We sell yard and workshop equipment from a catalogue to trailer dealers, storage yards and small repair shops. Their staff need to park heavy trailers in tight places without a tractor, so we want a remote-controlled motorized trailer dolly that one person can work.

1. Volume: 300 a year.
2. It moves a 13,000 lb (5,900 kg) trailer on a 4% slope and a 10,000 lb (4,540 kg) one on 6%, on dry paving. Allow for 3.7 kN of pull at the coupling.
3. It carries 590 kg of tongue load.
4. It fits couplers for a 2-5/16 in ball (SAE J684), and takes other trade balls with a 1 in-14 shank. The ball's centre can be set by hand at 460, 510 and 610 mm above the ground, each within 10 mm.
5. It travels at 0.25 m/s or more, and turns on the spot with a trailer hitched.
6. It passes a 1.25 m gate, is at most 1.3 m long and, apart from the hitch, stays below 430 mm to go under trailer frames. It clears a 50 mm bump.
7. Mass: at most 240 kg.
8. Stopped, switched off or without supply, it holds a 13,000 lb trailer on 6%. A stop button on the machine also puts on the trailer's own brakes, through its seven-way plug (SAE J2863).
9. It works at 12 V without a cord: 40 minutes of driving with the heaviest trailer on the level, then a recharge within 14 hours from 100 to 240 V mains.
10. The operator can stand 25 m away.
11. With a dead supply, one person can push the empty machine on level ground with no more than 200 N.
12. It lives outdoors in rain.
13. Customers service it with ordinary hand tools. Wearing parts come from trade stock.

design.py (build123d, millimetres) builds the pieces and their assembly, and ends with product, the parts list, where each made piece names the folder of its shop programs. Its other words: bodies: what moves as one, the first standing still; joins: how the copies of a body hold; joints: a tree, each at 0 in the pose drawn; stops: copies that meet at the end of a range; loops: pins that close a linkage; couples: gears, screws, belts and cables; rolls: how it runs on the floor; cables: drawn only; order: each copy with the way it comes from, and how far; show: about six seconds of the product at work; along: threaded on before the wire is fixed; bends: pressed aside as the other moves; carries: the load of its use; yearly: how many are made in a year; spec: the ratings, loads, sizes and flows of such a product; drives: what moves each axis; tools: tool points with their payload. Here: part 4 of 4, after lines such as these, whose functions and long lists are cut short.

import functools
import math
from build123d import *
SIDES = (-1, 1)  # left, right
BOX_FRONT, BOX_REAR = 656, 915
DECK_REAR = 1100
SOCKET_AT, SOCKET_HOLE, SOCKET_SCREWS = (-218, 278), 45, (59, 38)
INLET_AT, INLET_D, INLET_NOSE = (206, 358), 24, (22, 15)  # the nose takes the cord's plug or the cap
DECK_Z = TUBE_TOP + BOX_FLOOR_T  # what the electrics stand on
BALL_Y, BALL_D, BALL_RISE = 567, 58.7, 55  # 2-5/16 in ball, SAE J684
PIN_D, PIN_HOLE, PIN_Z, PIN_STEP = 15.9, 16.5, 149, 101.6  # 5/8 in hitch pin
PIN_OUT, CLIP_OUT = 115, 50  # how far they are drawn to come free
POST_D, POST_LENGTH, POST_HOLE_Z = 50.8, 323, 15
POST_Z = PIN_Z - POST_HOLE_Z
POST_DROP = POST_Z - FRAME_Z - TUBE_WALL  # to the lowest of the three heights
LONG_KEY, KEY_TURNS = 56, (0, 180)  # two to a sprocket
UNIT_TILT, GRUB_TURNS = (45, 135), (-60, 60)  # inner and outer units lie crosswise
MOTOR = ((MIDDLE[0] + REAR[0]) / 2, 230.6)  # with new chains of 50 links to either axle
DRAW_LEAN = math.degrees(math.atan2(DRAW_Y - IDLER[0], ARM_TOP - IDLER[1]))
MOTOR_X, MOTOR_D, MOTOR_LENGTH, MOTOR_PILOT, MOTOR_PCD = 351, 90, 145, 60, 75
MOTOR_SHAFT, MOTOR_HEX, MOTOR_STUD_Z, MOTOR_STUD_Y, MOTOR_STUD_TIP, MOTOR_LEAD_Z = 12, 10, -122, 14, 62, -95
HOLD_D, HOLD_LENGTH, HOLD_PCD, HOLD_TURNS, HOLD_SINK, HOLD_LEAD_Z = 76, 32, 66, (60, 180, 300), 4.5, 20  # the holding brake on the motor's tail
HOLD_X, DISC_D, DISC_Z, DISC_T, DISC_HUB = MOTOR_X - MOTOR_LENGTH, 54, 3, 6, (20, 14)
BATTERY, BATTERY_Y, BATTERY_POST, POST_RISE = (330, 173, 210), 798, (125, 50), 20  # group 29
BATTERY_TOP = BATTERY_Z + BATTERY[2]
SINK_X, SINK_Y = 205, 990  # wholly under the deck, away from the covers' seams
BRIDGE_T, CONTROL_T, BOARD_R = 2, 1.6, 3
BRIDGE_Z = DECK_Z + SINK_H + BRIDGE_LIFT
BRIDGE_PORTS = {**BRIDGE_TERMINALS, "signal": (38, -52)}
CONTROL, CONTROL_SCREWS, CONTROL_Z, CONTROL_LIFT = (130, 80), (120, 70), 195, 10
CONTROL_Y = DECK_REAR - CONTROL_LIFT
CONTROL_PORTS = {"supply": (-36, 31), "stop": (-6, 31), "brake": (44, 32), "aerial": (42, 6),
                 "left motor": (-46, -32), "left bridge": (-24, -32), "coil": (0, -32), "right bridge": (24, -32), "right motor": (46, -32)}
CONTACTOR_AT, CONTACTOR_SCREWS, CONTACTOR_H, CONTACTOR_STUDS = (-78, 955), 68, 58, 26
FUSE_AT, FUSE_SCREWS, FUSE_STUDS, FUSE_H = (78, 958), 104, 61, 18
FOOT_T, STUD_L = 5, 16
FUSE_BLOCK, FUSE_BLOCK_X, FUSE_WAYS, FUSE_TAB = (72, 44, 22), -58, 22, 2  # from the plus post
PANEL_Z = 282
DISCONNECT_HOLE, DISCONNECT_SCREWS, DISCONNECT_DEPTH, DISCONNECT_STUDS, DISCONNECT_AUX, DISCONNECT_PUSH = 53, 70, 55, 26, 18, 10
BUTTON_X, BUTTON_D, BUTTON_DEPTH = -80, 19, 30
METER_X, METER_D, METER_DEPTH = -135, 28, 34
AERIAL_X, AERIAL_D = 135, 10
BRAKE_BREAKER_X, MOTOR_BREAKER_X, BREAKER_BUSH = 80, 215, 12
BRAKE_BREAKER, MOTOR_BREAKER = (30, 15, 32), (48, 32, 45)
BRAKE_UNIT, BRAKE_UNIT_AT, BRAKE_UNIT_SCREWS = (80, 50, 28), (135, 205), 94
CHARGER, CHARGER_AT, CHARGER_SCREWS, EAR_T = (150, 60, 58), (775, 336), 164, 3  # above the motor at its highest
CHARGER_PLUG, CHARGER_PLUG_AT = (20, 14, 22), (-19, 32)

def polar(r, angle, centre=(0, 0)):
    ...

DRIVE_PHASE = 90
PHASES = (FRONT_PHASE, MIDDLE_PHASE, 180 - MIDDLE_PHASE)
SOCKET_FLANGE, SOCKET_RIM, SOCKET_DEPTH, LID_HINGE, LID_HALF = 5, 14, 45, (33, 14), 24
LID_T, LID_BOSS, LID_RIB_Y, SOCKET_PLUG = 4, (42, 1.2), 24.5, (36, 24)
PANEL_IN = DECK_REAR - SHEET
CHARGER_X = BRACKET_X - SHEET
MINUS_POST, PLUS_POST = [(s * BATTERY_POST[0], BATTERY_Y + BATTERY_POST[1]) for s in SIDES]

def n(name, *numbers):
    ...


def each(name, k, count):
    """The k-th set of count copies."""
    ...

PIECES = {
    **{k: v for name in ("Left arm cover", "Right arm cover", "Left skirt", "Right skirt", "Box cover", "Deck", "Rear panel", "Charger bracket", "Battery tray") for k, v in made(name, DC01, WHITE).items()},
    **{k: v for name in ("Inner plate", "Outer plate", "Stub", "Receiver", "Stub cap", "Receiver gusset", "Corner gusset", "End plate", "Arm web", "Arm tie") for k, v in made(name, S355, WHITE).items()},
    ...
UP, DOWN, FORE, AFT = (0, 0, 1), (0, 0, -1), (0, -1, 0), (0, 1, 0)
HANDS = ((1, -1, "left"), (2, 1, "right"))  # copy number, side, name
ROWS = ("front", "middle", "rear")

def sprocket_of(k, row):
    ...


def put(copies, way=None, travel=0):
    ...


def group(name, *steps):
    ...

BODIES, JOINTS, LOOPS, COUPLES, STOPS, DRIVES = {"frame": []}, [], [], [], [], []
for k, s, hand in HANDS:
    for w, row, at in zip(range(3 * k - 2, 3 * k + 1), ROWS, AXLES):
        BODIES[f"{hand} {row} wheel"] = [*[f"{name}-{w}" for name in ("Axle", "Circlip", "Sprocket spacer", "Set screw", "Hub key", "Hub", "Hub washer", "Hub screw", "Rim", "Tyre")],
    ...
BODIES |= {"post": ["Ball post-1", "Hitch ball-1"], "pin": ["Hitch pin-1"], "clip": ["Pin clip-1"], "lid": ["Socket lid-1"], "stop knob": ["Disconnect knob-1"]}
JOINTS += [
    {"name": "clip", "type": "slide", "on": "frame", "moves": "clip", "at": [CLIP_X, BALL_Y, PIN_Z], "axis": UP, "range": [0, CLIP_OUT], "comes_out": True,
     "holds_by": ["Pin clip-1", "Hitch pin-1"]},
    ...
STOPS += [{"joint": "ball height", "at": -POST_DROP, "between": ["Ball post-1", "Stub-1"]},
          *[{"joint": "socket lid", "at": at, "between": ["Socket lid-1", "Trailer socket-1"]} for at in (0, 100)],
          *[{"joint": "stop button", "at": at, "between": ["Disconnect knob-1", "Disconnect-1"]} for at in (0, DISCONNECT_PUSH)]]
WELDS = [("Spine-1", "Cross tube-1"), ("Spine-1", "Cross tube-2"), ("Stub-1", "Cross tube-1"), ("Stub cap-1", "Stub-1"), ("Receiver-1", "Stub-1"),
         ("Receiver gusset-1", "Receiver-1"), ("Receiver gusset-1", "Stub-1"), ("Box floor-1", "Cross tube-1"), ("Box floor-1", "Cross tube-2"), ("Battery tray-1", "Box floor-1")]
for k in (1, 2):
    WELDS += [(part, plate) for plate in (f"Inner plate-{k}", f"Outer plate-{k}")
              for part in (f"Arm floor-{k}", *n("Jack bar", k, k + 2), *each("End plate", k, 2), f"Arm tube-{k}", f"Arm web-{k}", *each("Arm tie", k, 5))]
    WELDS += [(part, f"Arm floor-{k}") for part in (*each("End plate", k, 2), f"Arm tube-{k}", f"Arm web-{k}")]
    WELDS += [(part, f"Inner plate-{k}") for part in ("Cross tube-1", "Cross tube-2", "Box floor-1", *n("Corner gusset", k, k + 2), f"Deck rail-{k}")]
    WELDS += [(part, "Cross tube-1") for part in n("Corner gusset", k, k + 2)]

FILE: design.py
CLINCHED = 4 * ["Left skirt-1"] + 4 * ["Right skirt-1"] + 2 * ["Charger bracket-1"] + 2 * ["Deck-1"] + n("Deck rail", 1, 2) + 2 * ["Rear panel-1"]
RIVETED = {"Wall nut": n("Cross tube", 1, 1, 2, 2), "Rod nut": ["Cross tube-1", "Spine-1"]}
PRESSED = {}  # what each side plate and floor holds captive
for k in (1, 2):
    inner, outer = ([stud for b in range(6 * k - 5 + j, 6 * k + 1, 2) for stud in each("Bearing bolt", b, 2)] for j in (0, 1))
    PRESSED |= {f"Inner plate-{k}": inner, f"Outer plate-{k}": outer + each("Drive stud", k, 4), f"Arm floor-{k}": each("Skid nut", k, 4)}
JOINS = [*[[a, b, "weld"] for a, b in WELDS],
         *[[copy, plate, "press"] for plate, copies in PRESSED.items() for copy in copies],
         *[[f"Clinch nut-{k}", sheet, "press"] for k, sheet in enumerate(CLINCHED, 1)],
         *[[f"{nut}-{k}", tube, "crimp"] for nut, tubes in RIVETED.items() for k, tube in enumerate(tubes, 1)],
         *[[f"Circlip-{w}", f"Axle-{w}", "snap"] for w in range(1, 7)],
         *[[standoff, "Rear panel-1", "press"] for standoff in each("Standoff", 1, 4)],
         *[[f"Support bearing inner ring-{k}", f"Reducer output-{k}", "press"] for k in (1, 2)],
         ["Hole plug-1", "Left arm cover-1", "snap"], ["Hole plug-2", "Right arm cover-1", "snap"]]


def bearing(b):
    return [f"Bearing housing-{b}", f"Bearing outer ring-{b}", f"Bearing inner ring-{b}"]


def arm_steps(k, s, hand):
    out, back = (s, 0, 0), (-s, 0, 0)
    floor = f"Arm floor-{k}"
    return [group(f"{hand} rail", put(f"Deck rail-{k}"), put(f"Clinch nut-{12 + k}", DOWN, 10)),
            group(f"{hand} floor", put(floor), put(PRESSED[floor], UP, 10)),
            group(f"{hand} arm", put(f"Inner plate-{k}"), put(f"@{hand} floor", DOWN, 20),
                  put([*each("End plate", k, 2), f"Arm tube-{k}", f"Arm web-{k}", *n("Jack bar", k, k + 2)], out, 20),
                  put(f"Outer plate-{k}", out, 20), put(each("Arm tie", k, 5), UP, 70), put(f"@{hand} rail", back, 20)),
            put(f"@{hand} arm", out, 100), put(f"Corner gusset-{k}", (-s, -1, 0), 40), put(f"Corner gusset-{k + 2}", UP, 130)]


def stud_steps(k, s):
    """Once the frame is welded and coated, each stud is drawn home from its threaded end, like a wheel stud."""
    inner, outer = PRESSED[f"Inner plate-{k}"], PRESSED[f"Outer plate-{k}"]
    return [{"put": studs, "path": [[-inboard * s, 0, 0], [0, 0, rise]]} for studs, inboard, rise in ((inner[::2], 100, 220), (inner[1::2], 100, -70), (outer, 45, 220))]


def key_steps(shaft, phase):
    return [put(key, (0, *polar(1, phase + turn)), 10) for key, turn in zip(each("Sprocket key", shaft, 2), KEY_TURNS)]

def axle_steps(k, s, w, row, phase):
    """The grub screws are run down last, with the circlip pushed against the inner bearing."""
    out, back, key_way = (s, 0, 0), (-s, 0, 0), (0, *polar(1, phase))
    inner, outer = 2 * w - 1, 2 * w
    return [{"put": bearing(inner), "path": [[40 * s, 0, 0], [0, 0, 220]]}, put(each("Bearing nut", inner, 2), out, 130), put(sprocket_of(k, row), UP, 220),
            group(f"axle {w}", put(f"Axle-{w}"), *key_steps(w, phase)), put(f"@axle {w}", out, 160), put(f"Circlip-{w}", back, 20),
            put(f"Sprocket spacer-{w}", out, 90), put(bearing(outer), out, 90), put(each("Bearing nut", outer, 2), out, 80),
            put(f"Hub key-{w}", key_way, 10), put(f"Hub-{w}", out, 50), put(f"Hub washer-{w}", out, 10), put(f"Hub screw-{w}", out, 40),
            *[put(f"Grub screw-{4 * w - 3 + j}", (0, *polar(1, 90 + s * GRUB_TURNS[j % 2])), 12) for j in range(4)], put(f"Set screw-{w}", key_way, 15)]


def drive_steps(k, s, hand):
    """The drive unit is built on the bench, and goes in whole from outside. The support bearing goes up to its shoulder on the reducer's shaft first, and slides into the mount with it."""
    out, back, from_behind = (s, 0, 0), (-s, 0, 0), [[0, 140, 0], [0, 0, 160]]
    unit = [f"{name}-{k}" for name in ("Reducer housing", "Reducer output", "Reducer second carrier", "Reducer first carrier", "Reducer input", "Freewheel knob")]
    return [group(f"{hand} reducer", put([*unit, *each("Knob detent", k, 2)]), put(f"Drive plate-{k}", back, 100),
                  *key_steps(6 + k, DRIVE_PHASE), put(f"Drive sprocket-{k}", back, 90), put(f"Set screw-{6 + k}", UP, 15), put(f"Sprocket spacer-{6 + k}", back, 30),
                  put([f"Support bearing outer ring-{k}", f"Support bearing inner ring-{k}"], back, 20)),
            group(f"{hand} motor", put([f"Motor case-{k}", f"Motor rotor-{k}"]), put([f"Motor brake-{k}", f"Brake disc-{k}"], back, 20), put(each("Brake screw", k, 3), back, 40)),
            group(f"{hand} drive", put(f"Motor mount-{k}"), put(f"@{hand} motor", back, 180),
                  put(each("Motor screw", k, 4), out, 170), put(f"@{hand} reducer", out, 150), put(each("Reducer screw", k, 3), out, 45)),
            put(f"@{hand} drive", out, 380), put(each("Drive washer", k, 4), out, 30), put(each("Drive nut", k, 4), out, 30), put(f"Draw bolt-{k}", DOWN, 95),
            *[{"put": copies, "path": from_behind} for copies in ([f"Idler block-{k}"], [f"Idler sprocket-{k}", f"Idler inner ring-{k}"], [f"Idler spacer-{k}"])],
            put(f"Idler bolt-{k}", out, 125), put(f"Idler nut-{k}", back, 20), put(f"Draw bolt-{2 + k}", (0, *polar(1, 90 - DRAW_LEAN)), 90),
            *[{"put": [chain], "in_place": "wound"} for chain in (f"Drive chain-{k}", f"Drive chain-{2 + k}", f"Front chain-{k}")],  # each closed by a joining link
            put(f"Chain guard-{k}", UP, 120), put(each("Guard screw", k, 5), UP, 15),
            *[step for w in range(3 * k - 2, 3 * k + 1) for step in (put([f"Rim-{w}", f"Tyre-{w}"], out, 100), put(each("Wheel bolt", w, 4), out, 70))]]


def cover_steps(k, s, hand):
    """An arm's cover goes on last, and so comes off alone."""
    name, back = hand.capitalize(), (-s, 0, 0)
    return [group(f"{hand} skirt", put(f"{name} skirt-1"), put(each("Clinch nut", k, 4), DOWN, 10)),
            group(f"{hand} cover", put(f"{name} arm cover-1"), put(f"@{hand} skirt", DOWN, 30), put(each("Cover screw", k, 4), UP, 20), put(f"Hole plug-{k}", UP, 20)),
            put(f"@{hand} cover", UP, 320), put(each("Cover screw", 6 + k, 2), FORE, 20), put(each("Cover screw", 8 + k, 2), AFT, 20),
            put(f"Nose sleeve-{k}", back, 30), put(f"Sleeve screw-{k}", back, 40)]


ORDER = [
    put("Cross tube-1"), put("Spine-1", AFT, 20), put("Cross tube-2", AFT, 20), put("Stub-1", FORE, 20), put("Stub cap-1", FORE, 20), put("Receiver-1", UP, 20),
    put("Receiver gusset-1", UP, 260), *[step for hand in HANDS for step in arm_steps(*hand)], put("Box floor-1", AFT, 470), put("Battery tray-1", UP, 260),
    put(n("Wall nut", 1, 2), FORE, 20), put(n("Wall nut", 3, 4), AFT, 20), put(each("Rod nut", 1, 2), UP, 60), *[step for k, s, _ in HANDS for step in stud_steps(k, s)],
    put(each("Skid", 1, 4), DOWN, 20), put(each("Skid screw", 1, 8), DOWN, 40),
    *[step for k, s, _ in HANDS for w, row, phase in zip(range(3 * k - 2, 3 * k + 1), ROWS, PHASES) for step in axle_steps(k, s, w, row, phase)],
    *[step for hand in HANDS for step in drive_steps(*hand)],
    put(each("Heat sink", 1, 2), UP, 260), put("Contactor-1", UP, 260), put("Main fuse-1", UP, 260), put(each("Foot screw", 1, 12), UP, 40), put(each("Foot nut", 1, 12), DOWN, 20),
    put(each("Thermal pad", 1, 2), UP, 230), put(each("Board spacer", 1, 12), UP, 30), put(each("Bridge board", 1, 2), UP, 230), put(each("Bridge screw", 1, 12), UP, 20),
    put(each("Clamp rod", 1, 2), UP, 30), put(each("Jam nut", 1, 2), UP, 240), put("Battery-1", UP, 260), put("Clamp bar-1", UP, 50), put(each("Clamp nut", 1, 2), UP, 40),
    put("Fuse block-1", UP, 30), put(each("Post nut", 1, 2), UP, 20),
    group("panel", put("Rear panel-1"), put(n("Clinch nut", 15, 16), DOWN, 10), put(each("Standoff", 1, 4), AFT, 20),
          put(["Disconnect-1", "Disconnect knob-1"], AFT, 80), put(["Power button-1", "Voltmeter-1", "Aerial-1"], AFT, 50),
          put(["Button nut-1", "Voltmeter nut-1", "Aerial nut-1"], FORE, 50), put([*each("Motor breaker", 1, 2), "Brake breaker-1", "Brake controller-1"], FORE, 30),
          put(each("Breaker nut", 1, 3), AFT, 25), put(n("Panel screw", 7, 8, 9, 10), AFT, 25), put(n("Panel nut", 7, 8, 9, 10), FORE, 25),
          put("Control board-1", FORE, 20), put(each("Board screw", 1, 4), FORE, 15)),
    put("@panel", AFT, 120), put(n("Wall screw", 3, 4), AFT, 25),
    group("deck", put("Deck-1"), put(n("Clinch nut", 11, 12), FORE, 10)), put("@deck", UP, 60), put(each("Deck screw", 1, 4), UP, 20),
    group("charger", put("Charger bracket-1"), put(n("Clinch nut", 9, 10), DOWN, 8), put(["Charger-1", "Charger plug-1"], (-1, 0, 0), 40), put(n("Panel screw", 5, 6), (-1, 0, 0), 25),
          put(n("Panel nut", 5, 6), (1, 0, 0), 20)),
    group("box", put("Box cover-1"), put(["Trailer socket-1", "Socket lid-1"], FORE, 60), put(each("Panel screw", 1, 4), FORE, 30), put(each("Panel nut", 1, 4), AFT, 20),
          put("Socket plug-1", AFT, 20), put(["Mains inlet-1", "Inlet cap-1"], FORE, 35), put("Inlet nut-1", AFT, 25), put("@charger", DOWN, 300), put(n("Cover screw", 9, 10), UP, 20)),
    put("@box", UP, 320), put(n("Wall screw", 1, 2), FORE, 25), put(n("Cover screw", 11, 12), AFT, 20),
    *[step for hand in HANDS for step in cover_steps(*hand)],
    group("post", put("Ball post-1"), put("Hitch ball-1", UP, 55)), put("@post", UP, 260), put("Hitch pin-1", (1, 0, 0), PIN_OUT), put("Pin clip-1", UP, CLIP_OUT),
]


def cable(d, colour, *points):
    line = [Vector(p) for p in points]
    steps = [(b - a).normalized() for a, b in zip(line, line[1:])]
    ways = [(a + b).normalized() for a, b in zip(steps[:1] + steps, steps + steps[-1:])]
    return {"d": d, "finish": f"{colour} rubber", "through": [["frame", [round(v, 1) for v in p], [round(v, 3) for v in way]] for p, way in zip(line, ways)]}


def battery_post(pole):
    return pole * BATTERY_POST[0], BATTERY_Y + BATTERY_POST[1], BATTERY_TOP + POST_RISE - 1


def bridge_port(side, name):
    return side * SINK_X + BRIDGE_PORTS[name][0], SINK_Y + BRIDGE_PORTS[name][1], BRIDGE_Z + BRIDGE_T + (5 if name == "signal" else 10)


def control_port(name, pin=0):
    return CONTROL_PORTS[name][0] + 2.5 * pin, CONTROL_Y - CONTROL_T - 4, CONTROL_Z + CONTROL_PORTS[name][1]


def motor_stud(side, pole):
    return side * (MOTOR_X + MOTOR_STUD_Z), MOTOR[0] + MOTOR_STUD_TIP - 2, MOTOR[1] + pole * MOTOR_STUD_Y


def breaker_stud(x, size, pole):
    return x + pole * size[0] / 4, PANEL_IN - size[2] - STUD_L + 2, PANEL_Z


def brake_port(k):
    return BRAKE_UNIT_AT[0] + 15 * k, PANEL_IN - BRAKE_UNIT[2], BRAKE_UNIT_AT[1]


def charger_port(pole):
    return CHARGER_X - CHARGER_PLUG_AT[1] + 4 * pole, CHARGER_AT[0] + CHARGER[0] / 2 + CHARGER_PLUG[0], CHARGER_AT[1] - CHARGER_PLUG_AT[0]


def fuse_tab(k):
    return PLUS_POST[0] + FUSE_BLOCK_X + k * FUSE_WAYS, PLUS_POST[1] + FUSE_BLOCK[1] / 2 + 5, BATTERY_TOP + FUSE_BLOCK[2] / 2


def button_tab(k):
    x, z = polar(5.5, 60 * k, (BUTTON_X, PANEL_Z))
    return x, DECK_REAR - BUTTON_DEPTH - 6, z


def meter_tab(pole):
    return METER_X + 6 * pole, DECK_REAR - METER_DEPTH - 8, PANEL_Z


FUSE_IN, FUSE_OUT = [(FUSE_AT[0], FUSE_AT[1] + s * FUSE_STUDS / 2, DECK_Z + FUSE_H + STUD_L - 2) for s in SIDES]
CONTACTOR_OUT, CONTACTOR_IN = [(CONTACTOR_AT[0], CONTACTOR_AT[1] + s * CONTACTOR_STUDS / 2, DECK_Z + CONTACTOR_H + STUD_L - 2) for s in SIDES]
DISCONNECT_OUT, DISCONNECT_IN = [(s * DISCONNECT_STUDS / 2, DECK_REAR - DISCONNECT_DEPTH - STUD_L + 2, PANEL_Z) for s in SIDES]
COIL_TABS = [(CONTACTOR_AT[0] + 33, CONTACTOR_AT[1] + s * 5, DECK_Z + 30) for s in SIDES]
STOP_TABS = (0, DECK_REAR - DISCONNECT_DEPTH - 8, PANEL_Z - DISCONNECT_AUX)

# Supply rails and what they feed:
#   12 V battery rail, 250 A fuse: battery, fuse, disconnect (the red stop button); 2 AWG. Fuse, disconnect and contactor bear 250 A without end, and the 280 A of tyre slip for minutes
#   12 V drive rail, 2 x 86 A at rated pull and 2 x 140 A peak: contactor, a 100 A breaker a side, bridge board (eight MOSFETs, 200 A terminals), motor; 6 AWG
#   12 V trailer-brake rail, 30 A fuse on the battery post, ahead of main fuse and stop button: 20 A breaker, brake controller, seven-way socket, back to the battery; 12 AWG
#   12 V control rail, 3.6 A, 7.5 A fuse on the battery post: first pole of the power button, control board, voltmeter, the button's lamp; 16 AWG
#     The button's second pole closes the brake controller's on input: switched off, nothing draws current, and the motors' brakes hold
#   12 V safe rail, 3 A, from the control board through the stop button's auxiliary contact: contactor coil (0.5 A), both motor brakes (1.25 A each), trailer-brake release
#     Stop button, overload, a hot motor, 15 degrees of lean, loss of radio or a dead board: the contactor opens, the motors' springs brake, and the trailer's brakes come on
#     After a cut for lean, the board obeys only the opposite direction, slowly, until the machine is down
#   3.3 V, 0.5 A, from the control board's converter: radio processor and tilt sensor; each bridge makes its own 15 V for its gates, and 3.3 V for its current amplifier and thermistor
#   control board: a six-core lead to each bridge, a pair to each motor's brake and to its thermal switch, contactor coil, stop contact, brake release, aerial
#   mains, 100 to 240 V, 2 A, class II and so without earth: inlet, double-insulated leads, charger, and from it 10 A to a 15 A fuse on the battery post
# The handset, with its two hold-to-run sticks, is a unit of its own and is left out
# The leads to the box cover have loops and plugs, so that it lifts off and is set down. The boards are lacquered. Ring lugs, boots and cable ties are left out
CABLES = [
    cable(10, "red", battery_post(1), (168, 868, 358), (190, 888, 320), (165, 900, 255), (105, 915, 205), FUSE_IN),
    cable(10, "red", FUSE_OUT, (68, 985, 215), (35, 990, 265), DISCONNECT_IN),
    cable(10, "red", DISCONNECT_OUT, (-35, 992, 275), (-66, 974, 242), CONTACTOR_IN),
    cable(7, "red", CONTACTOR_OUT, (-110, 945, 240), (-185, 990, 278), breaker_stud(-MOTOR_BREAKER_X, MOTOR_BREAKER, 1)),
    cable(7, "red", CONTACTOR_OUT, (-35, 940, 245), (100, 955, 270), (185, 995, 282), breaker_stud(MOTOR_BREAKER_X, MOTOR_BREAKER, -1)),
    *[cable(7, "red", breaker_stud(s * MOTOR_BREAKER_X, MOTOR_BREAKER, s), (s * 230, 1005, 270), (s * 218, 1000, 230), (s * 208, 1024, 202), bridge_port(s, "plus")) for s in SIDES],
    cable(7, "black", battery_post(-1), (-168, 868, 358), (-190, 888, 320), (-205, 925, 245), bridge_port(-1, "minus")),
    cable(7, "black", battery_post(-1), (-120, 884, 356), (-105, 900, 322), (-50, 916, 295), (150, 926, 290), (205, 938, 235), bridge_port(1, "minus")),
    *[cable(7, colour, motor_stud(s, pole), (s * 226 + 12 * pole, 890, MOTOR[1] + pole * MOTOR_STUD_Y), (s * SINK_X + 58 * pole, 955, 225), bridge_port(s, port))
      for s in SIDES for pole, port, colour in ((-1, "motor a", "yellow"), (1, "motor b", "blue"))],
    *[cable(4, "black", (s * x, MOTOR[0] + r + 6, MOTOR[1]), (s * x, 885, 222), (s * (x + 170) / 2, 935, 205), (s * 115, 1000, 195), (s * 56 + 3 * pin, 1050, 172),
            control_port(f"{hand} motor", pin))
      for _, s, hand in HANDS for pin, x, r in ((-1, HOLD_X - HOLD_LEAD_Z, HOLD_D / 2), (1, MOTOR_X + MOTOR_LEAD_Z, MOTOR_D / 2))],
    cable(4, "red", fuse_tab(0), (67, 893, 346), (68, 904, 320), (68, 940, 302), (70, 1010, 286), breaker_stud(BRAKE_BREAKER_X, BRAKE_BREAKER, -1)),
    cable(4, "red", breaker_stud(BRAKE_BREAKER_X, BRAKE_BREAKER, 1), (92, 1030, 262), (102, 1040, 220), brake_port(-2)),
    cable(4, "black", brake_port(2), (165, 1040, 215), (150, 985, 250), (20, 932, 280), (-90, 906, 305), (-108, 893, 345), (-116, 874, 360), battery_post(-1)),
    cable(3, "red", fuse_tab(-1), (45, 893, 346), (43, 904, 320), (28, 945, 310), (-55, 1010, 308), (-75, 1040, 292), button_tab(1)),
    cable(3, "red", button_tab(0), (-68, 1040, 268), (-46, 1048, 234), control_port("supply", -0.8)),
    cable(3, "black", control_port("supply", 0.8), (-36, 1045, 222), (-120, 1005, 232), (-185, 955, 215), bridge_port(-1, "minus")),
    cable(3, "red", button_tab(0), (-86, 1040, 274), (-112, 1040, 266), meter_tab(1)),
    cable(3, "red", button_tab(2), (-92, 1038, 290), (-120, 1036, 286), meter_tab(1)),
    cable(3, "black", button_tab(3), (-96, 1030, 278), (-132, 1028, 278), meter_tab(-1)),
    cable(3, "black", meter_tab(-1), (-145, 1020, 262), (-185, 965, 225), bridge_port(-1, "minus")),
    cable(4, "grey", button_tab(5), (-70, 1030, 255), (20, 1020, 238), (108, 1035, 210), brake_port(-1)),
    cable(4, "grey", STOP_TABS, (-1, 1020, 252), (-4, 1040, 230), control_port("stop")),
    cable(8, "black", brake_port(1), (138, 1030, 225), (20, 965, 300), (-140, 925, 305), (-188, 880, 322), (-195, 810, 352), (-240, 772, 358), (-282, 810, 346),
          (-272, 858, 330), (-232, 850, 320), (-218, 795, 326), (-218, 745, 340), (-218, 716, 322),
          (SOCKET_AT[0], BOX_FRONT + SOCKET_DEPTH + SOCKET_PLUG[1] / 2, SOCKET_AT[1] + SOCKET_PLUG[0] / 2)),
    cable(3, "grey", control_port("brake"), (55, 1055, 222), (120, 1045, 196), brake_port(0)),
    *[cable(5, "grey", control_port(f"{hand} bridge"), (s * 35, 1048, 178), (s * 115, 1020, 208), (s * SINK_X + 38, 965, 222), bridge_port(s, "signal")) for _, s, hand in HANDS],
    *[cable(1.6, colour, control_port("coil", s / 2), (3 * s, 1050, 164), (-15 + 3 * s, 975 + 5 * s, 162), tab) for s, colour, tab in zip(SIDES, ("red", "black"), COIL_TABS)],
    cable(1.8, "black", control_port("aerial"), (60, 1065, 238), (120, 1060, 262), (AERIAL_X, DECK_REAR - 14, PANEL_Z)),
    *[cable(3.5, colour, (INLET_AT[0] + 4.3 * s, BOX_FRONT + 20, INLET_AT[1]), (198 + 4.3 * s, 697, 357), (180 + 4.3 * s, 738, 348), (188 + 3 * s, 768 - 3 * s, 338),
            (CHARGER_X - CHARGER[2], CHARGER_AT[0] - 4.3 * s, CHARGER_AT[1])) for s, colour in zip(SIDES, ("brown", "blue"))],
    cable(4, "red", charger_port(-1), (233, 888, 342), (246, 890, 295), (272, 890, 268), (298, 890, 292), (282, 892, 336), (228, 897, 364), (140, 900, 364), (96, 892, 357),
          fuse_tab(1)),
    cable(4, "black", charger_port(1), (241, 893, 344), (250, 897, 295), (274, 897, 262), (304, 897, 292), (286, 899, 340), (228, 903, 370), (125, 903, 371), (-40, 890, 370),
          (-95, 866, 366), battery_post(-1)),
]

product = {
    "name": "Six-wheel remote-controlled trailer dolly",
    "yearly": 300,
    "pieces": PIECES,
    "bodies": BODIES,
    "joins": JOINS,
    "joints": JOINTS,
    "stops": STOPS,
    "bends": [["Pin clip-1", "Hitch pin-1"], *[[wire, f"Reducer housing-{k}"] for k in (1, 2) for wire in each("Knob detent", k, 2)]],
    "loops": LOOPS,
    "couples": COUPLES,
    "drives": DRIVES,
    "tools": [{"on": "Hitch ball-1", "at": [0, BALL_Y, POST_Z + POST_LENGTH + BALL_RISE], "payload_kg": 590}],
    # The front wheels stand clear of the floor until the pull tips the dolly onto them. It steers by skidding; the roll is straight
    "rolls": {"along": list(FORE), "wheels": [[f"{hand} {row} wheel", f"Tyre-{3 * k - 2 + j}"] for k, _, hand in HANDS for j, row in enumerate(ROWS) if row != "front"],
              "driven_by": "left middle wheel"},
    "cables": CABLES,
    "order": ORDER,
    "show": [{"move": {"clip": CLIP_OUT}, "seconds": 0.2}, {"move": {"pin": PIN_OUT}, "seconds": 0.3},
             {"move": {"ball height": PIN_STEP}, "seconds": 0.5}, {"move": {"ball height": -POST_DROP}, "seconds": 0.6},
             {"move": {"pin": 0}, "seconds": 0.3}, {"move": {"clip": 0}, "seconds": 0.2},
             {"move": {"left middle wheel": 200, "right middle wheel": 200}, "seconds": 1.8},
             {"move": {"socket lid": 100}, "seconds": 0.3},
             {"move": {"left middle wheel": 100, "right middle wheel": 60}, "seconds": 1.3},
             {"move": {"left middle wheel": 0, "right middle wheel": 0}, "seconds": 0.9}],
    "carries": [{"on": ["Hitch ball-1"], "newtons": 5800}],
    "spec": {"size": [1092, 1168, None], "grams": 197000, "volts": 12, "watts": 2540,
             "loads": [{"on": "Hitch ball-1", "newtons": 3700, "way": list(FORE)}]},  # drawing 10,000 lb up 6 %
}
